**Kick-off: robot vacuum with mopping**

A consumer brand wants a robot that vacuums and wet-mops a whole flat in one run, with nobody at home. We make it under contract, 1,000,000 a year. It sells in the middle of the market, so cost matters in every piece, but it must not look or feel cheap.

**Where it works**
- Indoors, on hard floors and carpet, with hair, grit and spilt water, by day and in the dark.
- It goes under furniture with 110 mm of clearance, passes between chair legs 400 mm apart, and can turn round there.
- It crosses 18 mm door sills and doesn't fall down stairs.
- It notices furniture that it touches, including edges just low enough to wedge it.

**What it does**
- Suction is 2,500 Pa at the fan.
- The mop scrubs at 3,000 strokes a minute; dragging a damp cloth isn't enough.
- On carpet the wet cloth stays at least 5 mm above the level that the wheels stand on, without the user's help.
- It holds 250 ml of water and 250 ml of dust.
- It drives at 0.25 m/s.
- The rating is 14.4 V and 68 W. A new battery lasts one hour at that power.
- With a full tank it weighs no more than 5.5 kg, since people carry it between floors.

**What it must fit**
The brand's charging dock stays. It gives 20 V and 1.2 A through two sprung contacts 78 mm apart, placed evenly about the centreline, and sends an infrared beacon along that line.

**Care**
The user takes out dust, water, cloth and the main brush without tools. A repair shop changes the battery with a screwdriver.

Processes and suppliers are open.

## Design

**What the brief turns into**

The design mass is 4.7 kg, and a full tank adds 0.28 kg, so I size for 5 kg or 49 N. Three cases govern: a wheel on an 18 mm sill, a full tank behind the axle, and a blow at full speed, which carries ½ × 5 × 0.29² = 0.21 J.

**A round body that can turn where it stands**

A square front would put a wide brush into corners. At about 356 mm wide, though, its front corners would lie some 250 mm from the centre, and the 400 mm gap allows 200. A round body with its axle through the centre turns in its own outline. The body has a radius of 175, and the bumper's lower band reaches 178 at the nose.

A camera would keep the deck flat at 80 mm but needs light. A lidar works in the dark, and its turret brings the height to 96.5 mm, which the 110 mm limit allows. The turret could then wedge under a low edge, so its cap is a small bumper: it slides 1.5 mm on two pegs and trips a switch.

**Keeping a full tank from tipping it**

The roller and bin fill the middle, so the tank goes to the rear, where it slides out. With the mop lifted, nothing supports the tail. Five 3 mm steel plates over the caster, about 0.6 kg, bring the centre of mass an estimated 11 mm ahead of the axle. That holds the nose down with about 5 × 9.81 × 0.011 = 0.54 N m. The plates add 0.6 × 9.81 × 0.124 = 0.7 N m, so without them it would tip back. A rear caster would avoid the dead mass but would take floor area from the mop.

**Wheels and the sill**

Each wheel sits on an arm that drops 30 mm. A 24 N spring, 27.6 mm above the pivot, presses the tyre down with 24 × 27.6 / 55.7 = 12 N. The motor lies on the pivot, so its leads hardly move.

A 4,500 rpm motor through 4 × 4 × 3.5 = 56:1 gives 80 rpm, or 0.29 m/s on a 70 mm tyre. Rated torque is 0.25 N m a wheel, so both push with 2 × 0.25 / 0.035 = 14 N. The limit is 0.7 N m, which puts 0.7 / 0.0168 = 42 N on the last gear's teeth. At 5.4 mm face width and module 0.8 that is about 36 MPa in the acetal pinion, which yields at about 65; fatigue over many sills is to be tested. The gears alternate between acetal and nylon. A 6 mm steel axle runs in two ball bearings.

At the sill, the bumper's underside is about 22 mm high at the nose. A 38° ramp behind it and the caster's cone lift the front. Each wheel then carries about 22 N, and lifting it over the edge takes 22 × 0.0306 = 0.67 N m. That is nearly all the drive has. Friction alone would need a coefficient of 30.6 / 17 = 1.8, so the tread must hook on the edge. The reaction of both wheels, 1.3 N m, is also more than the 0.54 N m that holds the nose down, so in a slow climb the robot rocks back until its tail touches, wet cloth first.

**Picking up dirt**

The roller is 38 mm across and 163 mm long. It floats about 2.7 mm up and down on a pivot 34 mm ahead of its axis. Its 10,500 rpm motor runs through 8:1, for 1,300 rpm. The guard snaps off by hand and the roller swings out of a tapered square drive. A side brush with 77 mm arms reaches 5 mm past the line of the robot's side and sweeps to the roller's mouth.

A silicone bellows takes up the float between roller and bin. The pleated filter, 144 × 42 mm, stands along the bin's back wall. With the room behind it, it takes about a third of the bin and leaves about 290 ml. A smaller filter would leave more room but would clog sooner. The bought fan sits at the left rear and blows out through the side panel.

**A mop that scrubs and lifts**

Shaking the whole carrier at 3,000 strokes a minute with a 1.5 mm throw means 148 m/s². Its plate weighs about 70 g, so that is 10 N before the wet cloth counts. I shake only a 170 × 40 mm strip in the middle; with its slider it weighs about 27 g and needs 4 N. An eccentric with a ball bearing drives the slider. The slider's blade enters a funnel on the strip, so the carrier can be pushed on wherever the two have stopped.

Raising the robot's whole tail would disturb the roller, so only the mop module rises, on two posts. The cam has a throw of 3.3 mm and starts 45° past its low point, which gives 3.3 × (1 + cos 45°) = 5.6 mm. Under an 8 N load it needs at most 8 × 0.0033 = 0.026 N m plus friction; the worm gear motor is rated 0.06 N m and holds its position unpowered. A peristaltic pump feeds four holes across the cloth.

**Making a million a year**

Nearly all shells, gears and levers are injection moulded. PC-ABS takes the shells and covers, PC the bin and tank, and acetal and PA6 the gears, cams and slider. Walls are mostly 1.5 to 3 mm with 0.6° draft. The side panels are drawn sideways, so their grooves and vents need no slides. Counterweight plates, charging pads and bumper springs are stamped. Axles are cold headed and ground at the bearing seats. Foam, flap and cloth are die cut; the roller's core is sawn from tube.

Motors, fan, lidar, pump, battery, sensors, ball bearings and one-way valves are bought.

**Wires and water**

The main board lies across the front, above the steel plates and part of the battery. The water stays at the rear, behind and below the bin. Leads run past the wheel hoods, with loops at the roller, key board and battery. The dock receiver has a smaller three-pin plug than the cliff sensors, because a swap with the neighbouring cliff sensor could blind the robot to a stair.

**Assembly and service**

The chassis takes the caster, weights, sensors, wheel arms, mop module, fan, roller module, lidar and board. Then come the side panels and tank, the top shell on twelve screws, the bumper, and from below the battery and bottom cover. To change the battery, the shop removes the side brush's one screw and the cover's seven.

**Check against the brief**

- Height for 110 mm: met, 96.5 mm.
- 400 mm gap: met; the body needs about 356 mm, and only soft brush arms reach further.
- Mass: about 5.0 kg with a full tank against 5.5, on the design mass; to be weighed.
- Sill of 18 mm: the nose clears it; the climb is to be tested, as torque has almost no margin and the tail touches in a slow climb. The wheels need a higher reduction, for which the speed leaves room, and the tail a support that keeps the cloth off carpet.
- Stairs: six cliff sensors and two wheel-drop switches; to be tested.
- Touch: partly met. Bumper and turret cap sense blows from ahead, but no switch senses a touch at the rear when it reverses. The control must therefore reverse only over floor that the robot has just crossed or straight out of the dock, and count it as a touch when the wheel encoders stall or the lidar shows no movement; whether this also notices a light chair that gives way is to be tested. If not, the tail needs a switch. The bumper strip takes the end of a blow on four pegs; its strength is to be tested.
- Suction: the fan is rated 2,500 Pa; losses are to be tested.
- Hair, grit and spilt water: not shown. Discs keep hair from the roller's bearings, but the gearboxes need seals, and only the filter keeps water from the fan.
- Scrubbing: the motor is rated for 3,000 rpm. If wet drag reaches 5 N, the mean torque is 5 × 6 / 2π = 4.8 mN m against 5 rated, without the slider's friction. The drag is to be tested, and a stronger mop motor chosen to suit.
- Cloth on carpet: 5.6 mm if the module rises level. Play of 0.19 mm over 20.5 mm of guide can lower the front edge, 67 mm away, by 0.6 mm, which is the whole margin. The mop motor sits far to the right and can tip that edge down by 0.9 mm, until the left edge meets the recess's roof. That leaves 4.7 mm, and a wet cloth sags further. It needs closer guides or a higher lift, then a test.
- Water and dust: met, about 280 and 290 ml.
- Speed: met, 0.29 m/s.
- Rating and one hour: 14.4 V × 5.2 Ah / 68 W = 66 minutes on paper; to be tested. Wheels, roller, fan, and side brush, mop, pump and lidar together are rated 12 + 15 + 35 + 8 = 70 W before the electronics, so the draw must be measured and kept to 68 W.
- Dock: met, pads 78 mm apart and a receiver in the nose. Charging at 1 A takes over five hours, which I accept.
- Care: met; bin, tank, mop and roller come out by hand, the battery with a screwdriver.
- Volume: every process suits 1,000,000 a year.
- Cost: not costed; due before tooling.
- Look and feel: for the buyer to judge on a sample.

design.py (build123d, millimetres) builds the pieces and their assembly, and ends with product, the parts list, where each made piece names the folder of its shop programs. Its other words: bodies: what moves as one, the first standing still; joins: how the copies of a body hold; joints: a tree, each at 0 in the pose drawn; stops: copies that meet at the end of a range; loops: pins that close a linkage; couples: gears, screws, belts and cables; followers: pushed along until they touch; rolls: how it runs on the floor; springs: their two ends; cables: drawn only; order: each copy with the way it comes from, and how far; show: about six seconds of the product at work; along: threaded on before the wire is fixed; slings: cloth or cord fast to two bodies; bends: pressed aside as the other moves; limbs: a latch, tab or flap that bends as part of its piece; yearly: how many are made in a year; spec: the ratings, loads, sizes and flows of such a product; drives: what moves each axis; tools: tool points with their payload. Part 1 of 5:

FILE: design.py
"""Robot vacuum with a lifting, vibrating mop. x is to its right, y ahead, z up; the origin is on the floor under its centre."""

import functools
from math import acos, atan2, cos, degrees, hypot, pi, radians, sin, sqrt, tan

from build123d import *


def both(*places):
    """The places and their mirror images on the left."""
    return [(side * x, y) for x, y in places for side in (1, -1)]


# ---------------------------------------------------------------- moulding practice
DRAFT, LEAD, WALL, THIN_WALL, RIB, PLAY = 0.6, 0.3, 3, 2.5, 2, 0.2
BACKLASH = 0.12  # of the module
PILOT, CLEAR = 2.3, 3.2  # ST2.9 screws
SMALL_PILOT, SMALL_CLEAR = 1.75, 2.4  # ST2.2 screws
SWITCH_PILOT, SWITCH_CLEAR = 1.6, 2.1  # ST2 screws, in the 2 +0.12 holes of the microswitches
MAGNET_D, MAGNET_T, MAGNET_SEAT = 6, 3, 6.15

# ---------------------------------------------------------------- skin
R, HEIGHT = 175, 96.5
DECK, SHELL_TOP, CEILING, SEAM = 80, 77.5, 75, 70
PANEL_R, LID_GAP = 164, 1
TURRET = (0, 32)
CAP_R, CAP_BROW, MOAT_R = 39.5, 89.5, 45
CAP_POSTS, CAP_SKIRT, CAP_FOOT, CAP_EAR_TOP, CAP_TRAVEL = (90, 210, 330), 43.2, 69, 72, 1.5
CAP_PEG_R, CAP_PEG_ANGLES, CAP_SWITCH, CAP_SWITCH_Z = 49, (30, 150), (-44, 42), 52
CAP_SPRING_X, CAP_SPRING_Y, CAP_SPRING_Z = 31, (-14.6, -1.6), 71.7
RIPPLES, RIPPLE_WIDTH, RIPPLE_DEPTH = (55, 63, 72), 6, 0.5
KEY_IN, KEY_OUT, KEY_HALF, KEY_PITCH = 79, 93.5, 22, 16
ARC_R, ARC_HALF, ARC_WIDTH = 105.5, 30, 3
BUMPER_END, SHELL_END, BUMPER_TRAVEL = -5, -11.5, 3.5
BAND_R, BAND_CENTRE, BAND_TOP, BAND_RISE, BUMPER_CREASE = 176, (0, 2), 27, 2, 72
CHIN_Y, CHIN_ANGLE = 100, 7  # from here the bumper's lower edge rises, and passes over a sill of 20
BUMPER_RIBS, BUMPER_RIB_R = (4, 29, 50, 65, 115, 130, 151, 176), 173.4
NOSE_EYE_Z, NOSE_EYE_D = 61, 12
SIDE_EYE, SIDE_EYE_SIZE = (33, 50), (11, 28)  # wall sensor window: (y, z) and its size
GROOVE_TOP, GROOVE_PITCH, GROOVES, GROOVE_Y = 65, 7.2, 5, (-135.5, -24.5)
VENT_BANKS = ((-75.5, -33.5, 0.8), (-128.5, -92, -1.7))  # from y, to y, height over the groove's root
VENT_HEIGHT = 2.4
NOTCH_Y, NOTCH_SLANT = -69.5, 7
TANK_X, TANK_FRONT, TANK_BOTTOM, TANK_WELD, TANK_WALL = 107.7, -124.4, 23.7, 31, 1.6
TANK_KEYS, TANK_RAILS, FINGER_NOTCH = 56, (30, 85), 19
LATCH_X, LATCH_POCKET_X, LATCH_FLOOR = 20, 25, 58.5

# ---------------------------------------------------------------- chassis
UNDERSIDE, COVER_TOP, FLOOR, FLOOR_TOP = 9.5, 12.2, 14.5, 17.5
FLOOR_R, INNER_R, FENCE_TOP, PARAPET = 166, 171.7, 36, 57.5
RECESS_FRONT, RECESS_BACK, RECESS_ROOF, RECESS_TOP = -42, -121, 27.5, 30.5
BAY_X, BAY_FRONT, BAY_ROOF, BAY_TOP = 102.5, 55.5, 47, 50
BATTERY_X, BATTERY_FRONT, BATTERY_ROOF = 69.5, 98, 51
PLUG_ROOM, BATTERY_SOCKET = (-88, 75), (-78, 94)  # the corner of the pocket for the pack's lead and plug, and the socket in its roof
RAMP_FOOT, RAMP_ANGLE, RAMP_SEAM = 152, 38, 155  # the slope under the nose lifts it onto a sill
TOWER_D, TOWER_TOP, SIDE_TOWER_TOP = 11.5, 62, 67.5
TANK_TOWER = (0, -128)
FLOOR_TOWERS = [(82, 84), *both((72, 135)), (-75, -31), TANK_TOWER]
WELL_TOWERS = [*both((58, 68)), (-82, 84)]
SIDE_TOWERS = both((159, -19.5), (118, -114.5))
COVER_SCREWS = [*both((92, -35), (88, 66), (58, 112)), (-80, 128)]
FLOOR_RIBS = (((58, 100), (58, 135)), ((72, 135), (77.3, 145)), ((25.5, 135), (72, 135)), ((71, 84), (82, 84)), ((82, 84), (104, 74.5)), ((71, 66), (88, 66)), ((88, 57), (88, 66)), ((88, 66), (82, 84)))
LEFT_RIBS, RIB_TOP = (((-72, 135), (-80, 128)), ((-80, 128), (-87, 139.3))), 37
BUMPER_PEGS = both((158, 33), (151, 61))
NOSE_Y, LEAF_X, LEAF_Z = 161, 7, 43
LEAF_T, LEAF_WIDTH, LEAF_ROOT, LEAF_ANGLE = 0.3, 6, 21, 6
BUMP_SWITCHES, BUMP_SWITCH_R, SWITCH_HOLES, SWITCH_T = (40, 140), 163.8, 6.5, 5.8
CLIFF_ANGLES, CLIFF_R, CLIFF_SIZE, CLIFF_FACE = (35, 73, 107, 145), 152.5, (20, 9), 10.6
REAR_CLIFFS, REAR_CLIFF_SIZE = both((161.5, -32.5)), (11, 8)
CHARGE_PADS, PAD_SIZE, PAD_BLANK, PAD_T, PAD_FACE = both((39, 122)), 15, 19, 0.5, 10.4
PAD_TAB, PAD_TAB_WIDTH, PAD_NECK, PAD_RADIUS = 14, 4.8, 0.5, 0.5  # a blade for a 4.8 x 0.5 receptacle
LABEL, LABEL_SIZE = (0, 72), (72, 26)
CARPET, CARPET_SCREWS, CARPET_TOP = (-100, 108), 13, 31
DOCK_EYE_LUGS, DOCK_EYE_FOOT = both((14, 154.5)), 54
WALL_EYE_LUG = (158, 22)
SPEAKER = (143, -58)
WEIGHT_Z, WEIGHT_T, WEIGHT_PLATES, WEIGHT_SCREWS = 41, 3, 5, both((52, 122))
BOARD_Z, BOARD_T, BOARD_SCREWS = 60, 1.6, both((67, 82), (16, 138))
KEY_BOARD_Z, KEY_BOARD_T, KEY_SWITCH_H, KEY_BOARD_SCREWS = 70, 1.2, 1.6, both((40, 116))
PANEL_HOOKS = ((82, 57, 0), (-82, 57, 180), (112, 92, 0), (-112, 92, 180), (56, 147, 90), (-56, 147, 90))  # x, y and the way the barb points
HINGE, HINGE_X, HINGE_WIDTH, HINGE_PIN = (41.5, 75.3), 69.5, 34, 4
NECK_IN, NECK_OUT, LUG_R, LID_OPEN = 10, 14.2, 17.2, 95  # the open lid leans past upright, and stays

# ---------------------------------------------------------------- wheel modules
WHEEL_D, TYRE_IN, TYRE_OUT, TREAD_BLOCKS, RIM_D = 70, 106.5, 128.5, 20, 60
AXLE = (0, WHEEL_D / 2)
WHEEL_STAGES = ((0.8, 12, 42), (0.6, 13, 52), (0.5, 12, 48))  # module, pinion, wheel, from the axle to the motor
OUTPUT_SHIFT = 0.25  # profile shift of the last stage, which thickens its pinion's teeth at the root
ARM_RISE, ARM_DROP, SPRING_Z = 7, 34, 69.4  # the wheel drops 30
SHAFT_STEPS = [sum(m * (a + b) / 2 for m, a, b in WHEEL_STAGES[:k]) for k in range(4)]
CASE_IN, CASE_JOINT, CASE_OUT, CASE_R, AXLE_END = 129.2, 144, 146, 21, 146.6
GEARS_IN, GEARS_STEP, GEARS_OUT = 132.6, 138.2, 142.4
CASE_SCREWS = ((11.5, 18.2), (11.5, -18.2), (67.3, 0))  # along and across the arm
WELL_STEP, WELL_OUT, WELL_FRONT, WELL_KNEE = 134.5, 151.7, 76, -26.5
HOOD_LOW, HOOD_TOP, HOOD_EARS = 63, 74, ((140, -31.5), (156.5, 10), (112, 80.5))
JOURNAL_D, TRUNNION_D = 31, 8
SPRING_X, SPRING_POST = 142, -18
MOTOR_D, MOTOR_SHAFT, MOTOR_FLAT, MOTOR_HOLES, PINION_WIDTH = 27.7, 2.3, 0.3, 8, 4.6  # 360 and 385 frame

# ---------------------------------------------------------------- caster and side brush
CASTER, CASTER_R, CASTER_TRAIL, CASTER_ROLL_D, CASTER_ROOF, CASTER_BOSS = (0, 130), 23.5, 8, 22, 35, 47
BRUSH, BRUSH_R, BRUSH_ARMS, BRUSH_PHASE = (103, 104), 77, 5, 53  # the arms reach 5 beyond the side
BRUSH_MOTOR, BRUSH_LUGS, BRUSH_LUG_Z = (87, 118), ((112, 88.5), (89, 93), (67, 118)), 24

# ---------------------------------------------------------------- roller module
ROLLER_D, ROLLER_FROM, ROLLER_TO, FINS, FIN_TWIST, CORE_D, CORE_WALL = 38, -75, 88, 8, 80, 18, 2
PIP_R, PIP_PITCH = 16.5, 13.3
ROLLER = (14, ROLLER_D / 2)
ROLLER_STAGES = ((0.8, 18, 28), (0.5, 12, 62))
ROLLER_SHAFTS = [(ROLLER[0], ROLLER[1] + sum(m * (a + b) / 2 for m, a, b in ROLLER_STAGES[:k])) for k in range(3)]
FLOAT_PIVOT, FLOAT_ARM_X, FLOAT_SWING = (48, 22), 57, 4.5
HOUSING_FROM, HOUSING_TO, HOUSING_FOOT, HOUSING_BACK, HOUSING_FRONT, HOUSING_TOP = -87, 96, 5, -19, 36.5, 41.5
BOX_FLOOR, BOX_STEP, BOX_JOINT, BOX_OUT = -89, -94.5, -98.5, -100
BOX_EARS, BOX_SCREWS = ((40, 23), (-22.5, 15)), ((-1.8, 24), (29.8, 24))
GUARD_HOOKS, GUARD_CATCH, STOP_TABS = (-30, 44), 15, (-48, 62)
DUCT_MOUTH, DUCT_LENGTH, DUCT_SEAL = (7, -27.5, 43.5), 23.5, 1.7

# ---------------------------------------------------------------- bin, fan and lidar
BIN_LEFT, BIN_RIGHT, BIN_BACK, BIN_FRONT, BIN_RIM, BIN_WALL = -48, 101.8, -101, -17.5, 74, 1.9
BIN_FLOOR, BIN_HINGES, BIN_HINGE = RECESS_TOP + BIN_WALL, (-40, 94), (BIN_BACK - 2.6, BIN_RIM)
BIN_HOOK_X, BIN_CATCH = 48, 60  # the hook of its lid
BIN_LEAF_Y, BIN_LEAF_X, BIN_LEAF_ROOT, BIN_LEAF_WIDTH = -60, 106.2, 52, 20  # the catch that holds it in the robot
FILTER, FILTER_TURN, FILTER_LENGTH, FILTER_DEPTH, PLEAT = (26.2, -87.5), -6, 144, 11, 2.5  # along the back wall; the room behind it widens toward the outlet
SEAL_FREE, SEAL_FITTED, SEAL_WIDTH = 2, 1.4, 4  # foam of the filter and the lid
INLET_Y, INLET_Z, INLET_FACE, INLET_WALL, BIN_WINDOW = (-95, -49.7), (35, 70.3), -51, 1.8, -82.5
MAGNETS = {"bin": (-32, -94.3, BIN_FLOOR), "tank": (-32, -132.9, 33), "carrier": (2, -112, 5)}
HALL_LUGS, HALL_FOOT, HALL_WAY = ((-22, -107.8), (-22, -117)), 35, (-37.8, -112.4)
FAN, FAN_R, FAN_SEAT, FAN_TOP, FAN_LUG_Z = (-98, -79), 34, 42, 62, 48
FAN_LUGS, FAN_MOUTH_X, FAN_MOUTH_Y = (-50, 205), -136, (-63, -45)
LIDAR_FOOT, LIDAR_LUG_Z, LIDAR_LUGS, LIDAR_MOTOR, LIDAR_SOCKET, ROTOR_D = 57, 60, (45, 135, 235, 305), (56, 8), (38, 46), 66

# ---------------------------------------------------------------- mop
CLOTH, CARRIER_TOP, PLATE, PLATE_TOP, TRAY_TOP, MOP_TOP = 3, 5, 8.5, 10, 18.5, 21
CARRIER_R, PLATE_R, MOP_FRONT, PLATE_BACK = 173.5, 167, -44, -135
TRAY_X, PLATE_X, SIDE_HOOK_Y, REAR_HOOK_X = 132.5, 135.5, (-68, -57), 72
CATCH_X, CATCH_Y, CATCH_Z, CATCH_PEG = 144, -75, (8, 18), (140.2, -50.6)  # the corner that its barb holds, and its root
CHEEK, CATCH_ANGLE, CATCH_WIDTH = (43.5, 65.5), 58.5, 22  # degrees from the rear
STRIP_Y, STRIP_X, STRIP_WIDTH, THROW = -81, 85, 40, 1.5
SHAKER, CRANK_BEARING, SLIDER_TOP, BLADE, KEEPER_X = (119, STRIP_Y), (8, 12, 3.5), 13, (3, 8), 60
MOP_SCREWS, MOP_SCREW_Z, MOP_HALL, MOP_HALL_Z = both((122, -54), (40, -57.5), (82, -111)), 10.5, (12, -112), 15.5
DRIPS, DRIP_SPREAD, GUTTER_BACK = both((84, -50.3)), 42, -55  # each gutter has two holes, so that four wet the cloth's whole width
TAPE, CARRIER_TAPES, STRIP_TAPES = (50, 12, 1), ((84, -53, 0), (122, -88, 90), (40, -148, 0)), both((45, STRIP_Y))
LIFT_POSTS, POST_D, SPRING_SEAT, BRIDGE_Z = both((48, -112.4)), 8, 38, 60
CAM_Z, CAM_R, CAM_THROW, CAM_Y = 50, 6.5, 3.3, (-120, -116)
CAM_LEAD = 45  # the cam meets the bridge so far past its low point; to mop it turns back, so that the cloth follows the floor
MOP_SINK, MOP_LIFT = (CAM_THROW * (1 + way * cos(radians(CAM_LEAD))) for way in (-1, 1))
LIFT_LUGS, LIFT_FOOT = ((-13, -109.7), (31, -109.7)), 44
PUMP_LUGS, PUMP_FOOT, TUBE_WAY = ((62, -112.4), (104, -112.4)), 37, (122, -100.5)
OUTLET, OUTLET_Y, FILLER = (86, 60), -132, (-72, -137.5)
NIPPLE_Y, NIPPLE_GRIP, NIPPLE_END, STRAINER = -123.6, 2.28, 8.5, (26, -150)
LATCH_PIVOT, LATCH_SWING, LATCH_SCREWS, LATCH_SEAT, LATCH_SPRING = (-147, 66), 10, both((17, -142.5)), 67.6, (0, -169.5)


# ---------------------------------------------------------------- outlines and moulded features
SIDE = Plane.YZ  # sketches in (y, z), heights along x
END = Plane((0, 0, 0), (0, 0, 1), (0, 1, 0))  # sketches in (z, x), heights along y


def polar(radius, angle, centre=(0, 0)):
    return centre[0] + radius * cos(radians(angle)), centre[1] + radius * sin(radians(angle))


def poly(*corners, r=0):
    if sum(a[0] * b[1] - a[1] * b[0] for a, b in zip(corners, corners[1:] + corners[:1])) < 0:
        corners = corners[::-1]
    with BuildSketch() as outline:
        Polygon(*corners, align=None)
        if r:
            fillet(outline.vertices(), r)
    return outline.sketch


def rect(x0, x1, y0, y1, r=0):
    return poly((x0, y0), (x1, y0), (x1, y1), (x0, y1), r=r)


def around(place, width, depth, r=0, turn=0):
    return Pos(*place) * Rot(0, 0, turn) * rect(-width / 2, width / 2, -depth / 2, depth / 2, r)


def disc(d, place=(0, 0)):
    with BuildSketch() as outline:
        with Locations(place):
            Circle(d / 2)
    return outline.sketch


def hexagon(across_flats):
    return poly(*(polar(across_flats / sqrt(3), 60 * k) for k in range(6)))


def flatted(d, flat=0.5):
    """A motor shaft with its flat, or the bore that it keys into."""
    return disc(d) & rect(-d, d, -d, d / 2 - flat)


def belt(*circles):
    """The outline of a belt laid anticlockwise round circles (x, y, radius)."""
    runs = []
    for a, b in zip(circles, circles[1:] + circles[:1]):
        out = degrees(atan2(b[1] - a[1], b[0] - a[0]) - acos((a[2] - b[2]) / hypot(b[0] - a[0], b[1] - a[1])))
        runs.append((out, a, b))
    with BuildSketch() as outline:
        with BuildLine():
            for (out, a, b), (onward, _, _) in zip(runs, runs[1:] + runs[:1]):
                Line(polar(a[2], out, a), polar(b[2], out, b))
                CenterArc(b[:2], b[2], out, (onward - out) % 360)
        make_face()
    return outline.sketch


def stroke(start, end, width=RIB):
    return belt((*start, width / 2), (*end, width / 2))


def sector(inner, outer, start, end, centre=(0, 0), r=0):
    with BuildSketch() as outline:
        with BuildLine():
            CenterArc(centre, outer, start, end - start)
            CenterArc(centre, inner, start, end - start)
            for angle in (start, end):
                Line(polar(inner, angle, centre), polar(outer, angle, centre))
        make_face()
        if r:
            fillet(outline.vertices(), r)
    return outline.sketch


def drafted(outlines, wide, narrow, on=Plane.XY, draft=DRAFT):
    """Solids that have the outlines at height `wide` and lean in by the draft toward height `narrow`."""
    solids = []
    for outline in outlines if isinstance(outlines, list) else [outlines]:
        for face in outline.faces():
            solid = Solid.extrude(face, (0, 0, narrow - wide))
            if draft:
                walls = [f for f in solid.faces() if f.bounding_box(optimal=False).size.Z > abs(narrow - wide) / 2]
                solid = solid.draft(walls, Plane.XY, draft if narrow > wide else -draft)
            solids.append(solid.moved(on.location * Pos(0, 0, wide)))
    return solids


def pad(outlines, wide, narrow, on=Plane.XY, draft=DRAFT):
    add(drafted(outlines, wide, narrow, on, draft))


def pocket(outlines, wide, narrow, on=Plane.XY, draft=DRAFT):
    add(drafted(outlines, wide, narrow, on, draft), mode=Mode.SUBTRACT)


def block(outlines, start, end, on=Plane.XY, mode=Mode.ADD):
    add(drafted(outlines, start, end, on, 0), mode=mode)


def slot(outlines, start, end, on=Plane.XY):
    block(outlines, start, end, on, Mode.SUBTRACT)


def posts(places, d, wide, narrow, on=Plane.XY, draft=DRAFT):
    pad([disc(d, place) for place in places], wide, narrow, on, draft)


def bores(places, d, mouth, floor, on=Plane.XY, draft=DRAFT):
    pocket([disc(d, place) for place in places], mouth, floor, on, draft)


def revolved(profile, place=(0, 0), on=Plane.XY, start=0, arc=360):
    """A profile of (radius, height) turned about an upright axis through the place."""
    section = (poly(*profile) if isinstance(profile, list) else profile).face()
    return Solid.revolve(section.moved(Plane.XZ.location), arc, Axis.Z).moved(on.location * Pos(*place) * Rot(0, 0, start))


def turned(profile, place=(0, 0), on=Plane.XY, start=0, arc=360, mode=Mode.ADD):
    add(revolved(profile, place, on, start, arc), mode=mode)


def holes(places, d, mouth, floor, on=Plane.XY, lead=LEAD):
    """Straight holes with a lead-in chamfer at the mouth."""
    step = lead if floor > mouth else -lead
    profile = [(0, mouth), (d / 2 + lead, mouth), (d / 2, mouth + step), (d / 2, floor), (0, floor)] if lead else [(0, mouth), (d / 2, mouth), (d / 2, floor), (0, floor)]
    add([revolved(profile, place, on) for place in places], mode=Mode.SUBTRACT)


def pilots(places, d, mouth, floor, on=Plane.XY):
    """Cored holes for thread-forming screws, with draft and a lead-in."""
    way, taper = 1 if floor > mouth else -1, abs(floor - mouth) * tan(radians(DRAFT))
    add([revolved([(0, mouth), (d / 2 + LEAD, mouth), (d / 2 + 0.02, mouth + way * LEAD), (d / 2 + 0.02 - taper, floor), (0, floor)], place, on) for place in places], mode=Mode.SUBTRACT)


def bearing_seat(place, d, mouth, floor, on):
    """A seat for a bearing of diameter d. Six crush ribs with a lead-in take up the moulding's scatter."""
    way, rib, crush = 1 if mouth > floor else -1, 0.8, 0.12
    turned([(0, mouth), (d / 2 + 0.2, mouth), (d / 2 + 0.05, floor), (0, floor)], place, on, mode=Mode.SUBTRACT)
    for angle in range(0, 360, 60):
        turned([(0, floor), (rib, floor), (rib, floor + 2.8 * way), (rib / 2, floor + 3.8 * way), (0, floor + 3.8 * way)], polar(d / 2 + rib - crush, angle, place), on)


def magnet_seat(x, y, floor):
    posts([(x, y)], MAGNET_SEAT + 3, floor, floor + MAGNET_T + PLAY)
    holes([(x, y)], MAGNET_SEAT, floor + MAGNET_T + PLAY, floor)


def gear(module, teeth, shift=0):
    """An involute spur gear of 20 degrees, with a tooth on the x axis."""
    pitch = module * teeth / 2
    base, tip, root = pitch * cos(radians(20)), pitch + (1 + shift) * module, pitch - (1.25 - shift) * module
    involute = lambda radius: degrees(sqrt((radius / base) ** 2 - 1) - acos(base / radius))
    half = lambda radius: degrees((pi / 2 - BACKLASH + 2 * shift * tan(radians(20))) * module / 2 / pitch) + involute(pitch) - involute(max(radius, base))
    flank = (root, pitch - (0.15 - shift) * module, tip)
    edges = []
    for k in range(teeth):
        at = 360 * k / teeth
        up, down = ([polar(radius, at + way * half(radius)) for radius in flank[::-way]] for way in (-1, 1))
        edges += [Edge.make_three_point_arc(*up), Edge.make_line(up[2], down[0]), Edge.make_three_point_arc(*down), Edge.make_line(down[2], polar(root, at + 360 / teeth - half(root)))]
    return Face(Wire(edges))


def fan_slot(peg, travel):
    """A slot round a peg of 4: the piece gives toward any blow within 60 degrees of ahead, and the flanks centre it again."""
    return belt((*peg, 2.02), *((*polar(travel, angle, peg), 2.02) for angle in range(30, 180, 30)))


def ramp(y):
    return UNDERSIDE + (y - RAMP_FOOT) * tan(radians(RAMP_ANGLE))


def chin(y):
    """The height of the bumper's lower edge."""
    return FLOOR + max(y - CHIN_Y, 0) * tan(radians(CHIN_ANGLE))


def under_ramp():
    return drafted(poly((RAMP_FOOT - 3, ramp(RAMP_FOOT - 3)), (R, ramp(R)), (R, 0), (RAMP_FOOT - 3, 0)), -R, R, SIDE, 0)[0]


def under_chin(lift=0):
    return drafted(poly((-R, FLOOR + lift), (CHIN_Y, FLOOR + lift), (R + 5, chin(R + 5) + lift), (R + 5, 0), (-R, 0)), -R - 5, R + 5, SIDE, 0)[0]


def swung(point, pivot, angle):
    """Where a point lies after turning anticlockwise about the pivot."""
    u, v = point[0] - pivot[0], point[1] - pivot[1]
    return polar(hypot(u, v), degrees(atan2(v, u)) + angle, pivot)


def along_arm(along, across=0):
    return swung((AXLE[0] + along, AXLE[1] + across), AXLE, ARM_RISE)


def mesh_phase(phase, teeth, other):
    """The angle of a tooth of the next gear along a straight train, so that the two mesh."""
    return 180 + (180 - phase * teeth) / other


def mouth(grow=0):
    """The trapezoid of the suction way, with blunt ends."""
    half = ((31 + grow, 7 + grow), (31 + grow, 1 - 0.24 * grow), (27 + 0.62 * grow, -7 - grow))
    return poly(*half, *((-x, y) for x, y in half[::-1]), r=1.5 + grow)


WHEEL_SHAFTS = [along_arm(step) for step in SHAFT_STEPS]
PIVOT = WHEEL_SHAFTS[3]
DUCT = Plane(DUCT_MOUTH, (1, 0, 0), (0, 1, -1))
SLOPE = DUCT_MOUTH[2] - DUCT_MOUTH[1]  # z - y on the bin's slanted face
CLIFFS = [(polar(CLIFF_R, angle), CLIFF_SIZE, angle - 90) for angle in CLIFF_ANGLES] + [(place, REAR_CLIFF_SIZE, 90) for place in REAR_CLIFFS]
SWITCH_SCREWS = [polar(way * SWITCH_HOLES / 2, angle + 90, polar(BUMP_SWITCH_R, angle)) for angle in BUMP_SWITCHES for way in (1, -1)]
CARPET_BOSSES = [polar(CARPET_SCREWS, angle, CARPET) for angle in (90, 270)]
FAN_BOSSES = [polar(FAN_R + 6, angle, FAN) for angle in FAN_LUGS]
LIDAR_BOSSES = [polar(43, angle, TURRET) for angle in LIDAR_LUGS]
CAP_PEGS = [polar(CAP_PEG_R, angle, TURRET) for angle in CAP_PEG_ANGLES]
CAP_SWITCH_SCREWS = [(CAP_SWITCH[0] + way * SWITCH_HOLES / 2, CAP_SWITCH[1]) for way in (1, -1)]
PAD_TABS = [(x, y - PAD_BLANK / 2 - PAD_NECK - PAD_RADIUS - PAD_T / 2) for x, y in CHARGE_PADS]
PAD_TIP = PAD_FACE + PAD_T + PAD_RADIUS + PAD_TAB
STRIP_SCREWS = [polar(BUMPER_RIB_R, angle) for angle in BUMPER_RIBS]
KEYS = [polar((KEY_IN + KEY_OUT) / 2, 90 + way * KEY_PITCH, TURRET) for way in (1, 0, -1)]


# ---------------------------------------------------------------- chassis and skin
def well_outline(inset=0, side=1):
    corners = ((BAY_X + inset, RECESS_FRONT + inset), (WELL_STEP - inset, RECESS_FRONT + inset), (WELL_STEP - inset, WELL_KNEE + inset), (WELL_OUT - inset, WELL_KNEE + inset),
               (WELL_OUT - inset, 69.5 - 0.4 * inset), (145.5 - 0.4 * inset, WELL_FRONT - inset), (BAY_X + inset, WELL_FRONT - inset))
    return poly(*((side * x, y) for x, y in corners))


def band(y0, y1, radius, x=200):
    """The part of the round body between two cross lines."""
    return disc(2 * radius) & rect(-x, x, y0, y1)


BAY_SLOPES = SLOPE - DUCT_SEAL * sqrt(2), SLOPE - (DUCT_SEAL + WALL) * sqrt(2)  # z - y on both faces of the bay's slanted wall


def bay_section(inset=0):
    back, front, roof, slope = RECESS_FRONT + WALL + inset, BAY_FRONT - inset, BAY_ROOF - inset, BAY_SLOPES[1] - inset * sqrt(2)
    return poly((back, FLOOR), (back + 0.13, back + 0.13 + slope), (roof - slope, roof), (front - 0.35, roof), (front, FLOOR))


def battery_well(grow=0):
    (left, knee), back, front = PLUG_ROOM, BAY_FRONT + WALL - grow, BATTERY_FRONT + grow
    return poly((BATTERY_X + grow, back), (BATTERY_X + grow, front), (left - grow, front), (left - grow, knee - grow), (-BATTERY_X - grow, knee - grow), (-BATTERY_X - grow, back), r=1 + 2 * grow / 3)


def make_chassis():
    upper, lower = BAY_SLOPES
    bay_back, wall_top = RECESS_FRONT + WALL, CEILING - PLAY
    under_slope = drafted(poly((bay_back - 3, FLOOR), (bay_back - 3, bay_back - 3 + lower + 1), (0, lower + 1), (0, FLOOR)), -R, R, SIDE, 0)[0]
    tank_side, bin_back, bin_front, bin_left = TANK_X + 0.6, BIN_BACK - 0.3, BIN_FRONT + 0.3, BIN_LEFT - 0.3
    flange, backing = INLET_FACE - INLET_WALL, INLET_FACE - INLET_WALL - THIN_WALL
    with BuildPart() as chassis:
        # floor, roof of the mop recess and ledge of the tank
        block([band(RECESS_FRONT, 200, FLOOR_R), band(RECESS_FRONT, SHELL_END - 3, INNER_R)], FLOOR, FLOOR_TOP)
        block(poly((RECESS_FRONT, FLOOR), (RECESS_FRONT - 0.17, RECESS_TOP), (bay_back - 0.17, RECESS_TOP), (bay_back, FLOOR)), -R, R, SIDE)
        turned([(0, FLOOR), (INNER_R - 0.15, FLOOR), (INNER_R, RECESS_ROOF), (INNER_R, RECESS_TOP), (0, RECESS_TOP)], mode=Mode.INTERSECT)
        block(band(-200, bay_back - 1, INNER_R) - rect(-tank_side - 1.5, tank_side + 1.5, -200, RECESS_BACK - 1.5), RECESS_ROOF, RECESS_TOP)
        block(band(-200, RECESS_BACK - 1, R - 1, tank_side + 2), FLOOR_TOP, FLOOR_TOP + WALL)
        turned([(R - WALL, FLOOR_TOP), (R - 0.8, FLOOR_TOP), (R, FLOOR_TOP + 1.5), (R - 0.1, TANK_BOTTOM - PLAY), (R - WALL + 0.1, TANK_BOTTOM - PLAY)], start=230.6, arc=78.8)
        for start in (228.6, 309.4):
            turned([(170.8, FLOOR_TOP), (R - 0.8, FLOOR_TOP), (R, FLOOR_TOP + 1.5), (R - 0.1, RECESS_ROOF - PLAY), (INNER_R - PLAY, RECESS_ROOF - PLAY), (INNER_R - PLAY, RECESS_ROOF + 1), (170.8, RECESS_ROOF + 1)], start=start, arc=2)
        pad([rect(way * x - 0.9, way * x + 0.9, -sqrt((R - 2) ** 2 - x * x), RECESS_BACK - 1) for x in TANK_RAILS for way in (1, -1)], FLOOR_TOP + WALL, TANK_BOTTOM)
        tank_room = drafted(rect(-tank_side - 0.55, tank_side + 0.55, -200, RECESS_BACK - WALL + 0.55), CEILING - 2, FLOOR_TOP + WALL)[0]
        add([drafted(band(-200, RECESS_BACK, INNER_R - PLAY, tank_side + WALL), RECESS_ROOF, end)[0] - tank_room for end in (CEILING - 2, FLOOR_TOP)])
        slot(around((0, -R), 2 * FINGER_NOTCH, 20, 6), FLOOR, TANK_BOTTOM)
        slot([rect(way * TANK_KEYS - 6.3, way * TANK_KEYS + 6.3, -R, -150) for way in (1, -1)], TANK_BOTTOM - 2.5, TANK_BOTTOM)
        # fence behind the bumper, and the nose that carries its springs
        pad(sector(FLOOR_R - WALL, FLOOR_R, -6, 186), FLOOR_TOP, PARAPET)
        pocket([sector(FLOOR_R - 6, FLOOR_R + 3, start, end) for start, end in ((6, 46), (68, 112), (134, 166))], PARAPET + 1, FENCE_TOP)
        pocket([sector(FLOOR_R - 6, FLOOR_R + 3, start, end) for start, end in ((17, 26), (81, 99), (154, 163))], FENCE_TOP + 1, FLOOR_TOP)
        pad(sector(INNER_R - WALL - 0.3, INNER_R - 0.3, -47.5, -14.5), RECESS_TOP, PARAPET + 9)
        pad(rect(-LEAF_ROOT, LEAF_ROOT, NOSE_Y - WALL, NOSE_Y + 0.27), FLOOR_TOP, LEAF_Z + 6)
        pad([rect(way * LEAF_X - 2.2, way * LEAF_X + 2.2, NOSE_Y - 6.5, NOSE_Y - 1) for way in (1, -1)], CASTER_ROOF + 1, LEAF_Z + 4)
        slope = poly(*((y, ramp(y) + more) for y, more in ((RAMP_SEAM + PLAY, 0), (R, 0), (R, WALL), (RAMP_SEAM + PLAY, WALL))))
        add(drafted(slope, -R, R, SIDE, 0)[0] & drafted(disc(2 * FLOOR_R - 1), 0, DECK, draft=0)[0])
        add(under_ramp(), mode=Mode.SUBTRACT)
        # roller bay, battery well, caster socket and wheel wells
        block(poly((bay_back - 1, FLOOR_TOP), (bay_back - 1, RECESS_TOP), (RECESS_TOP - upper, RECESS_TOP), (BAY_TOP - upper, BAY_TOP), (BAY_FRONT + WALL - 0.4, BAY_TOP), (BAY_FRONT + WALL, FLOOR_TOP)), -BAY_X - 1, BAY_X + 1, SIDE)
        pocket([rect(x, x + 8, -50, 70) for x in (BAY_X - 2, -BAY_X - 6)], BAY_TOP, PIVOT[1])
        pad(battery_well(WALL), FLOOR_TOP, BATTERY_ROOF + WALL)
        posts([CASTER], 2 * (CASTER_R + 1 + WALL), FLOOR_TOP, CASTER_ROOF + WALL)
        posts([CASTER], 9, CASTER_ROOF + WALL, CASTER_BOSS)
        pad([around((0, CASTER[1] + ahead), 14, RIB) for ahead in (-23, 15)], CASTER_ROOF + WALL, WEIGHT_Z)  # rests of the counterweight
        pad([well_outline(0, side) for side in (1, -1)], FLOOR_TOP, PIVOT[1])
        add([drafted(bay_section(-1), side * (BAY_X - 0.5), side * (BAY_X + 1), SIDE, 0)[0] & drafted(disc(2 * R), FLOOR, PIVOT[1], draft=0)[0] for side in (1, -1)])
        # walls round the bin
        pad(poly((backing, bin_back - THIN_WALL), (BAY_X + WALL, bin_back - THIN_WALL), (BAY_X + WALL, RECESS_FRONT - 1.2), (BAY_X, RECESS_FRONT - 1.2), (BAY_X, bin_back),
                 (flange, bin_back), (flange, INLET_Y[0] - 2.6), (backing, INLET_Y[0] - 2.6)), RECESS_TOP, wall_top)
        pad(poly((backing, INLET_Y[1] + 2.6), (flange, INLET_Y[1] + 2.6), (flange, RECESS_FRONT - 1.2), (bin_left, RECESS_FRONT - 1.2), (bin_left, bin_front), (BAY_X - 2.5, bin_front), (BAY_X - 2.5, bin_front + WALL),
                 (bin_left - WALL, bin_front + WALL), (bin_left - WALL, RECESS_FRONT + 1.3), (backing, RECESS_FRONT + 1.3)), RECESS_TOP, wall_top)
        pad(rect(backing, flange, INLET_Y[0] + 2, INLET_Y[1] - 2), RECESS_TOP, INLET_Z[0] - 0.5)  # with the ends of both walls, it backs the flange of the inlet duct
        pad([rect(BIN_RIGHT - 0.4, BAY_X + 1, y - 1, y + 1) for y in (-90, -46)], RECESS_TOP, 65)  # ribs that hold the bin against it
        pocket([around((x, BIN_BACK), 14, 8) for x in BIN_HINGES], CEILING, BIN_RIM - 8)
        pocket(around((BIN_HOOK_X, BIN_FRONT), 18, 8), CEILING, BIN_CATCH - 4)
        pocket(around((BAY_X, BIN_LEAF_Y), 8, BIN_LEAF_WIDTH + 2), CEILING, BIN_LEAF_ROOT - 7)
        # pegs, rests and spring seats of the turret cap
        pad([around(peg, 8.6, RIB, turn=turn) for peg in CAP_PEGS for turn in (0, 90)], BAY_TOP, CAP_FOOT)
        posts(CAP_PEGS, 4.6, BAY_TOP, CAP_FOOT)
        posts(CAP_PEGS, 4, CAP_FOOT, CEILING - 0.5)
        pad([rect(x - 1, x + 1, bin_front + 1, TURRET[1] - CAP_SKIRT + 4.2) for x in (8, -8)], BAY_TOP, CAP_FOOT)
        for beside, top in ((-3, wall_top), (0, CAP_SPRING_Z - 2.1), (3, wall_top)):
            pad([rect(x + beside - 0.9, x + beside + 0.9, bin_front + 1, CAP_SPRING_Y[0] + 3.2) for x in (CAP_SPRING_X, -CAP_SPRING_X)], BAY_TOP, top)
        posts(CAP_SWITCH_SCREWS, 4.8, BAY_TOP, CAP_SWITCH_Z)
        pad([sector(FAN_R + 3, FAN_R + 3 + RIB, start, end, FAN) for start, end in ((62, 86), (176, 194), (216, 298))], RECESS_TOP, FAN_TOP)  # the fan's pocket
        # ribs, and the towers for the top shell
        pad([stroke((way * a[0], a[1]), (way * b[0], b[1])) for way in (1, -1) for a, b in FLOOR_RIBS] + [stroke(a, b) for a, b in LEFT_RIBS], FLOOR_TOP, RIB_TOP)
        posts(FLOOR_TOWERS, TOWER_D, FLOOR_TOP, TOWER_TOP)
        posts(WELL_TOWERS, TOWER_D - 0.5, BATTERY_ROOF + 1, TOWER_TOP)
        posts(SIDE_TOWERS[:2], TOWER_D, FLOOR_TOP, SIDE_TOWER_TOP)
        posts(SIDE_TOWERS[2:], TOWER_D, RECESS_TOP, SIDE_TOWER_TOP)
        # bosses and sleeves: places, diameter, foot, top, pilot hole and its depth
        bosses = ((both(*HOOD_EARS), 6.5, FLOOR_TOP, PIVOT[1], PILOT, 21), (BRUSH_LUGS, 6, FLOOR_TOP, BRUSH_LUG_Z, PILOT, 8.2), (FAN_BOSSES, 6.3, RECESS_TOP, FAN_LUG_Z, PILOT, 17),
                  (LIDAR_BOSSES, 6.2, BAY_ROOF + 1, LIDAR_LUG_Z, PILOT, 8), (BOARD_SCREWS[:2], 6.2, BATTERY_ROOF + 1, BOARD_Z, PILOT, 7.8), (BOARD_SCREWS[2:], 6.5, CASTER_ROOF + 1, BOARD_Z, PILOT, 21),
                  (SWITCH_SCREWS, 4.6, FLOOR_TOP, FENCE_TOP, SWITCH_PILOT, 16), (CARPET_BOSSES, 5, FLOOR_TOP, CARPET_TOP, SMALL_PILOT, 12), (DOCK_EYE_LUGS, 5.2, FLOOR_TOP, DOCK_EYE_FOOT, SMALL_PILOT, 15),
                  ([WALL_EYE_LUG], 5, FLOOR_TOP, FENCE_TOP, SMALL_PILOT, 16), (LIFT_LUGS, 5, RECESS_TOP, LIFT_FOOT, SMALL_PILOT, 13), (PUMP_LUGS, 5, RECESS_TOP, PUMP_FOOT, SMALL_PILOT, 6.5),
                  (WEIGHT_SCREWS, 6.8, FLOOR_TOP, WEIGHT_Z, PILOT, 12), (HALL_LUGS, 5, RECESS_TOP, HALL_FOOT, SMALL_PILOT, 5.8))
        add([solid for places, d, foot, top, _, _ in bosses for solid in drafted([disc(d, place) for place in places], foot, top)])
        # webs that tie them to the walls beside them
        wells = [*zip(HOOD_EARS, ((140, WELL_KNEE + 1), (WELL_OUT - 1, 10), (112, WELL_FRONT - 1))), (SIDE_TOWERS[0], (WELL_OUT - 1, SIDE_TOWERS[0][1]))]
        pad([stroke((way * a[0], a[1]), (way * b[0], b[1]), 3.8) for way in (1, -1) for a, b in wells], FLOOR_TOP, PIVOT[1])
        pad(stroke(WALL_EYE_LUG, polar(FLOOR_R - 2, 8), 3.4), FLOOR_TOP, FENCE_TOP)
        pad(rect(-12.5, 12.5, BATTERY_FRONT + 1, NOSE_Y - 1), FLOOR_TOP, CASTER_ROOF + WALL)
        pad([rect(x - 1.8, x + 1.8, y, NOSE_Y - 1) for x, y in DOCK_EYE_LUGS], FLOOR_TOP, LEAF_Z + 6)
        pad(stroke(*CARPET_BOSSES, 3.6), FLOOR_TOP, CARPET_TOP)
        posts(COVER_SCREWS[2:], 6.2, FLOOR_TOP, 24.5)
        posts(LIFT_POSTS, 15, RECESS_TOP, SPRING_SEAT + 2)
        posts(LIFT_POSTS, 12, SPRING_SEAT + 2, BRIDGE_Z - 1.5)
        posts([CARPET], 21, FLOOR_TOP, CARPET_TOP)
        posts([SPEAKER], 31.4, RECESS_TOP, RECESS_TOP + 3)
        # the rooms, cored from below
        add(drafted(bay_section(), -R, R, SIDE, 0)[0] & drafted(rect(-BAY_X, BAY_X, -R, R), FLOOR, BAY_TOP)[0], mode=Mode.SUBTRACT)
        pocket(battery_well(), FLOOR, BATTERY_ROOF)
        bores([CASTER], 2 * (CASTER_R + 1), FLOOR, CASTER_ROOF)
        pocket(rect(-10.3, 10.3, BATTERY_FRONT + WALL, NOSE_Y - WALL, 1), UNDERSIDE, CASTER_ROOF)
        pocket([well_outline(WALL, side) for side in (1, -1)], FLOOR, PIVOT[1])
        bores(FLOOR_TOWERS, 7.6, FLOOR, TOWER_TOP - WALL)
        bores(WELL_TOWERS, 7, BATTERY_ROOF, TOWER_TOP - WALL)
        bores(SIDE_TOWERS, 7.7, FLOOR, SIDE_TOWER_TOP - 1.7)
        bores(LIFT_POSTS, 12, RECESS_ROOF, SPRING_SEAT)
        guide_x, guide_y = LIFT_POSTS[1]  # greased guides; the left one is oval, so that the two never bind
        pocket([disc(POST_D - 0.05, LIFT_POSTS[0]), stroke((guide_x - PLAY, guide_y), (guide_x + PLAY, guide_y), POST_D - 0.05)], SPRING_SEAT, BRIDGE_Z)
        # what hangs in the roller bay: saddles of the float pivot, and two bosses of the bottom cover
        saddles = [rect(x, x + 2.6, FLOAT_PIVOT[0] - 5, BAY_FRONT + 1) for x in (FLOAT_ARM_X + 1.7, -FLOAT_ARM_X - 4.3)]
        pad(saddles, BAY_ROOF + 0.5, FLOOR)
        slot(belt((FLOAT_PIVOT[0], FLOOR - 1, 2.4), (*FLOAT_PIVOT, 2.1)), -FLOAT_ARM_X - 5, FLOAT_ARM_X + 5, SIDE)
        add([boss & under_slope for boss in drafted([belt((x, bay_back - 0.5, 1.5), (x, y, 3.1)) for x, y in COVER_SCREWS[:2]], 36, FLOOR)])
        posts(BUMPER_PEGS, 4, FLOOR, COVER_TOP + 0.4)
        pad([around(place, PAD_BLANK - 2, PAD_BLANK - 2, 2) - around(place, PAD_BLANK - 6, PAD_BLANK - 6, 1) for place in CHARGE_PADS], FLOOR, PAD_FACE + PAD_T)  # they back the charging pads
        posts(CHARGE_PADS, 2.6, FLOOR, PAD_FACE + PAD_T)
        # ways and windows
        slot(mouth(2.3), 0, DUCT_SEAL + WALL + 1, DUCT)
        pocket(rect(-BAY_X + 1, -42, ROLLER[0] - 20, ROLLER[0] + 21, 2), BAY_TOP + 1, BAY_ROOF - 1)
        pocket([rect(x, x + 14.5, PIVOT[0] - 16, PIVOT[0] + 16) for x in (88, -BAY_X)], BAY_TOP + 1, PIVOT[1] - 15.5)
        for side in (1, -1):
            slot(disc(JOURNAL_D + PLAY, PIVOT), side * (BAY_X - 1), side * (BAY_X + WALL + 1), SIDE)
            slot(disc(TRUNNION_D + PLAY, PIVOT), side * (WELL_OUT - WALL - 1), side * (WELL_OUT + 1), SIDE)
        slot([disc(26, BRUSH), disc(13, CARPET), *(around(place, w + 0.4, d + 0.4, 1, turn) for place, (w, d), turn in CLIFFS), *(around(tab, PAD_TAB_WIDTH - 0.06, 1.1) for tab in PAD_TABS)], FLOOR, FLOOR_TOP)
        bores([CARPET], 17, CARPET_TOP, FLOOR_TOP)
        slot(around(BATTERY_SOCKET, 16.6, 7), BATTERY_ROOF, BATTERY_ROOF + WALL)  # panel cut-out of a Micro-Fit 3.0 housing
        slot(disc(28.2, SPEAKER), RECESS_TOP, RECESS_TOP + 3)
        slot([disc(27, SHAKER), disc(8, TUBE_WAY), disc(4, HALL_WAY)], RECESS_ROOF, RECESS_TOP)
        slot([disc(7, SPEAKER), *(sector(5.5, 11.7, 90 * k + 7, 90 * k + 83, SPEAKER, 1) for k in range(4))], RECESS_ROOF, RECESS_TOP)  # the speaker's grille
        # screw holes
        add([solid for places, _, _, top, d, depth in bosses for solid in drafted([disc(d + 0.04, place) for place in places], top, top - depth)], mode=Mode.SUBTRACT)
        pilots(COVER_SCREWS, PILOT, FLOOR, 23)
        slot([disc(SWITCH_PILOT, place) for place in CAP_SWITCH_SCREWS], BAY_ROOF, CAP_SWITCH_Z)
        slot([disc(CLEAR, place) for place in FLOOR_TOWERS + WELL_TOWERS + SIDE_TOWERS], TOWER_TOP - WALL, SIDE_TOWER_TOP)
        holes([CASTER], 4.2, CASTER_ROOF, CASTER_BOSS)
        slot([disc(SMALL_PILOT, (LEAF_Z, way * LEAF_X)) for way in (1, -1)], NOSE_Y - 7, NOSE_Y + 1, END)
        slot(disc(5.2, OUTLET[::-1]), RECESS_BACK - WALL - 1, RECESS_BACK + 1, END)
    return chassis.part


def make_bottom_cover():
    with BuildPart() as cover:
        turned([(0, UNDERSIDE), (FLOOR_R - 3, UNDERSIDE), (FLOOR_R, UNDERSIDE + 1.2), (FLOOR_R, COVER_TOP), (0, COVER_TOP)])
        add(revolved([(0, UNDERSIDE), (FLOOR_R - 3, UNDERSIDE), (INNER_R, UNDERSIDE + 1.7), (INNER_R, COVER_TOP), (0, COVER_TOP)], start=90) & drafted(rect(-R, R, RECESS_FRONT, SHELL_END - 3), 0, FLOOR, draft=0)[0])
        block([sector(FLOOR_R - 2, FLOOR_R, 40, 140), rect(-10, 10, RAMP_SEAM - 3, NOSE_Y - WALL - 0.3)], COVER_TOP, FLOOR)
        slot([rect(-R, -10, RAMP_SEAM, R), rect(10, R, RAMP_SEAM, R), rect(-10, 10, NOSE_Y - WALL - 0.3, R)], UNDERSIDE, FLOOR)
        block(rect(-10, 10, RAMP_SEAM - 0.3, NOSE_Y - WALL - 0.3), FLOOR, FLOOR + 0.8)
        add(under_ramp(), mode=Mode.SUBTRACT)
        slot(rect(-R, R, -R, RECESS_FRONT), UNDERSIDE, COVER_TOP)
        block([rect(-155, 155, RECESS_FRONT, RECESS_FRONT + 1.6), *(rect(x, x + 1.5, -28, 52) for x in (BAY_X + 1, -BAY_X - 2.5))], COVER_TOP, FLOOR)
        posts(COVER_SCREWS, 8.6, COVER_TOP, FLOOR)
        block([around(place, PAD_BLANK + 3.6, PAD_BLANK + 3.6, 2) for place in CHARGE_PADS], COVER_TOP, FLOOR)
        slot([around((x, y), PAD_BLANK + 0.3, PAD_BLANK + 0.3) + around((x, y - PAD_BLANK / 2), PAD_TAB_WIDTH + 0.6, 6) for x, y in CHARGE_PADS], PAD_FACE, FLOOR)
        block([stroke(*both((x, y))) for x, y in ((100, 50), (80, 102))] + [stroke((x, y0), (x, y1)) for way in (1, -1) for x, y0, y1 in ((way * 76, 50, 137), (way * 112, 58, 78), (way * 138, 58, 72), (way * 154, -41, 22))], COVER_TOP, FLOOR)
        block([around((way * (FLOAT_ARM_X + 3), FLOAT_PIVOT[0]), 2.4, 3.8) for way in (1, -1)], COVER_TOP, FLOAT_PIVOT[1] - 2.1)
        wheel_hole = ((TYRE_IN - 1.2, -30), (CASE_IN + 3, -30), (CASE_OUT + 2.7, -15), (CASE_OUT + 2.7, 54), (TYRE_IN - 1.2, 54))
        slot([poly(*((side * x, y) for x, y in wheel_hole), r=2) for side in (1, -1)], UNDERSIDE, COVER_TOP)
        slot([rect(-BAY_X - 0.3, BAY_X + 0.3, -28, 45, 2), disc(26, BRUSH), disc(14, CARPET),
              *(around(place, w + 0.4, d + 0.4, 1, turn) for place, (w, d), turn in CLIFFS)], UNDERSIDE, COVER_TOP)
        slot([around(place, PAD_SIZE, PAD_SIZE, 1) for place in CHARGE_PADS], UNDERSIDE, PAD_FACE)
        pocket([around(place, PAD_SIZE + 2.8, PAD_SIZE + 2.8, 2.4) for place in CHARGE_PADS], UNDERSIDE, UNDERSIDE + 0.65, draft=65)  # the dock's contacts ride over these slopes
        slot(around(LABEL, *LABEL_SIZE, 3), UNDERSIDE, UNDERSIDE + 0.3)
        slot([disc(6, place) for place in COVER_SCREWS], UNDERSIDE, FLOOR - 2)
        slot(disc(2 * CASTER_R + 2, CASTER), UNDERSIDE, FLOOR)
        slot([disc(CLEAR, place) for place in COVER_SCREWS], UNDERSIDE, FLOOR)
    return cover.part


def key_outline(grow=0):
    more = degrees(grow / KEY_OUT)
    return sector(KEY_IN - grow, KEY_OUT + grow, 90 - KEY_HALF - more, 90 + KEY_HALF + more, TURRET, 3 + grow)

def arc_outline(grow=0):
    """The light's arc, which tapers toward both ends."""
    half = ARC_HALF + degrees(grow / ARC_R)
    edge = lambda way: [polar(ARC_R + way * (width / 2 + grow), 90 + angle, TURRET) for angle, width in ((-half, 1.2), (0, ARC_WIDTH), (half, 1.2))]
    with BuildSketch() as outline:
        with BuildLine():
            ThreePointArc(*edge(1))
            ThreePointArc(*edge(-1))
            Line(edge(1)[0], edge(-1)[0])
            Line(edge(1)[2], edge(-1)[2])
        make_face()
    return outline.sketch


def make_top_shell():
    end = degrees(-SHELL_END / R)
    deck = [(0, CEILING), (0, SHELL_TOP), (PANEL_R - 0.3, SHELL_TOP)]
    under = [(PANEL_R - 1.8, 73.4), (PANEL_R - 2, CEILING)]
    rim = [(PANEL_R, 75.6), (166, 75.6), (170.6, DECK), (172.4, DECK), (R - 0.1, 75.5), (R, SEAM + PLAY)]
    with BuildPart() as shell:
        turned(deck + rim + [(R - 2.3, SEAM + PLAY), (R - 2.4, 75), (171.2, 77.2), (167, 73.4)] + under, start=180 + end, arc=180 - 2 * end)
        turned(deck + [(PANEL_R, 75.4), (166.9, 75.4), (166.7, PARAPET + 0.5), (164.2, PARAPET + 0.5), (163.8, 73.4)] + under, start=-end, arc=180 + 2 * end)
        for start in (180 + end, -end - 0.7):
            turned(rim + [(165, SEAM + PLAY)], start=start, arc=0.7)
        block([poly((SHELL_END + 1, 76), (SHELL_END + 1, DECK + 1), (SHELL_END - 2.5, DECK + 1))], 167.5, R + 1, SIDE, Mode.SUBTRACT)
        block([poly((SHELL_END + 1, 76), (SHELL_END + 1, DECK + 1), (SHELL_END - 2.5, DECK + 1))], -167.5, -R - 1, SIDE, Mode.SUBTRACT)
        # ribs, bosses, hinge seats and collars of the panel's snaps
        pad([rect(x - 0.7, x + 0.7, -sqrt(161**2 - x * x), RECESS_BACK - 5) for x in (-90, -60, -32, 32, 60, 90)] + [rect(x - 0.7, x + 0.7, 80, sqrt(161**2 - x * x)) for x in (-122, -96, -72, 72, 96, 122)], CEILING, SEAM + 1)
        posts(FLOOR_TOWERS + WELL_TOWERS, 6.6, CEILING, TOWER_TOP)
        posts(SIDE_TOWERS, 6.4, CEILING, SIDE_TOWER_TOP + 2)
        posts(CAP_PEGS, 7.4, CEILING, CAP_EAR_TOP + PLAY)
        pad(rect(INLET_FACE - INLET_WALL - RIB, INLET_FACE - INLET_WALL, INLET_Y[0] - 2, INLET_Y[1] + 2), CEILING, INLET_Z[1] + INLET_WALL + 0.5)  # backs the flange of the inlet duct
        posts(KEY_BOARD_SCREWS, 5.2, CEILING, KEY_BOARD_Z + KEY_BOARD_T)
        pad([around((way * HINGE_X, HINGE[0]), HINGE_WIDTH + 10, 7) for way in (1, -1)], CEILING, HINGE[1] - 3.6)
        pad([around((way * (HINGE_X + 2), HINGE[0] - LUG_R - 1.6), HINGE_WIDTH + 14, 1.6) for way in (1, -1)], CEILING, SEAM + 1.5)
        pad([around(polar(1.9, turn, (x, y)), 2, 10, turn=turn) for x, y, turn in PANEL_HOOKS], CEILING, 69.5)
        pad(rect(-11, 11, -162.6, -160.5), CEILING, SEAM + 0.5)
        # openings
        slot([disc(2 * MOAT_R - 0.4, TURRET), rect(BIN_LEFT - 0.5, BIN_RIGHT + 0.5, BIN_BACK - 0.5, BIN_FRONT + 0.5, 3.5), key_outline(-1), arc_outline(0.3)], CEILING, SHELL_TOP)
        slot([*(around((x, BIN_BACK), 13, 11.4) for x in BIN_HINGES), around((BIN_HOOK_X, BIN_FRONT), 17, 7)], CEILING, SHELL_TOP)
        slot(around((BIN_LEAF_X - 4, BIN_LEAF_Y), 8.4, BIN_LEAF_WIDTH + 1) + around((BIN_LEAF_X, BIN_LEAF_Y), 24, 13, 4), CEILING, SHELL_TOP)  # for the bin's catch and a finger
        slot([key_outline(2.7), arc_outline(2.2)], SHELL_TOP - 1, SHELL_TOP)
        slot([around(polar(-0.6, turn, (x, y)), 3, 8.6, turn=turn) for x, y, turn in PANEL_HOOKS], 69, SHELL_TOP)
        for way in (1, -1):
            slot(rect(way * HINGE_X - HINGE_WIDTH / 2 - 0.3, way * HINGE_X + HINGE_WIDTH / 2 + 0.3, HINGE[0] - NECK_OUT - 0.3, HINGE[0] + 5.6), SEAM, SHELL_TOP)
            slot(belt((*HINGE, HINGE_PIN / 2 + 0.1), (HINGE[0], DECK, HINGE_PIN / 2 + 0.3)), way * HINGE_X - HINGE_WIDTH / 2 - 3.3, way * HINGE_X + HINGE_WIDTH / 2 + 3.3, SIDE)
        pocket(rect(-LATCH_X - 0.6, LATCH_X + 0.6, -R - 5, -163), DECK + 1, SEAM - 1)
        slot(around((0, PANEL_R), 22, 12), 50, SEAM)
        slot([around(place, 14, 18) for place in both((WELL_OUT - 2, WELL_FRONT - 7))], 50, HOOD_LOW + 0.5)
        slot(around((PANEL_R, SIDE_EYE[0]), 12, 16), 50, 66)
        pilots(FLOOR_TOWERS + WELL_TOWERS, PILOT, TOWER_TOP, CEILING)
        pilots(SIDE_TOWERS, PILOT, SIDE_TOWER_TOP + 2, SHELL_TOP - 1.2)
        holes(CAP_PEGS, 4.2, CAP_EAR_TOP + PLAY, CEILING)
        pilots(KEY_BOARD_SCREWS, SMALL_PILOT, KEY_BOARD_Z + KEY_BOARD_T, SHELL_TOP)
    return shell.part


def top_disc(side):
    """The gloss disc with the turret's moat and ripples, ahead of (1) or behind (-1) the seam."""
    edge = TURRET[1] + side * LID_GAP / 2
    turned([(0, SHELL_TOP), (PANEL_R, SHELL_TOP), (PANEL_R - 0.1, DECK - 0.6), (PANEL_R - 0.8, DECK), (0, DECK)], start=90 * -side)
    turned([(0, SHELL_TOP), (MOAT_R, SHELL_TOP), (MOAT_R + 0.1, SHELL_TOP + 1), (MOAT_R + 3.5, DECK), (0, DECK)], TURRET, start=90 * -side, mode=Mode.SUBTRACT)
    radius = RIPPLE_WIDTH**2 / 8 / RIPPLE_DEPTH + RIPPLE_DEPTH / 2
    for ring in RIPPLES:
        turned(disc(2 * radius, (ring, DECK - RIPPLE_DEPTH + radius)) & rect(0, R, 0, DECK + 0.2), TURRET, start=90 * -side, mode=Mode.SUBTRACT)
    slot(poly((edge, SHELL_TOP - 1), (edge, DECK - 0.7), (edge + side * 1.2, DECK + 0.5), (-side * 200, DECK + 0.5), (-side * 200, SHELL_TOP - 1)), -R, R, SIDE)


def make_front_panel():
    hook = poly((-0.8, SHELL_TOP), (-0.6, 66.5), (0.3, 66.5), (1.4, 68.8), (1.4, 69.4), (0.7, 69.4), (0.8, SHELL_TOP))
    with BuildPart() as panel:
        top_disc(1)
        slot([key_outline(PLAY), arc_outline(0.1)], SHELL_TOP, DECK)
        for x, y, turn in PANEL_HOOKS:
            block(hook, -4, 4, Plane(Pos(x, y) * Rot(0, 0, turn) * Plane.XZ.location))
    return panel.part


def make_lid():
    y, z = HINGE
    arm = poly((y - 1.25, z - NECK_IN - 1), (y + 4.7, z - NECK_IN - 1), (y + 3, z - 1), (y + 1.7, z + 1.1), (y + 0.5, z + 1.8), (y - 1.1, z + 1.3))
    lug = poly(*(swung((y - back, CEILING - down), HINGE, LID_OPEN) for back, down in ((LUG_R, 0), (LUG_R, 3.6), (NECK_IN + 0.5, 3.6), (NECK_IN + 0.5, 0))))  # meets the top shell from below
    neck = sector(NECK_IN, NECK_OUT, 180, 280, HINGE) + rect(y - NECK_OUT, y - NECK_IN, z, SHELL_TOP + 0.5) + arm + lug
    with BuildPart() as lid:
        top_disc(-1)
        for x in (HINGE_X, -HINGE_X):  # gooseneck hinges
            add(drafted(neck, x - HINGE_WIDTH, x + HINGE_WIDTH, SIDE, 0)[0] & drafted(around((x, y), HINGE_WIDTH, 40), DECK, z - 20)[0])
            for way in (1, -1):
                block(disc(HINGE_PIN, HINGE), x + way * (HINGE_WIDTH / 2 - 0.2), x + way * (HINGE_WIDTH / 2 + 3), SIDE)
    return lid.part
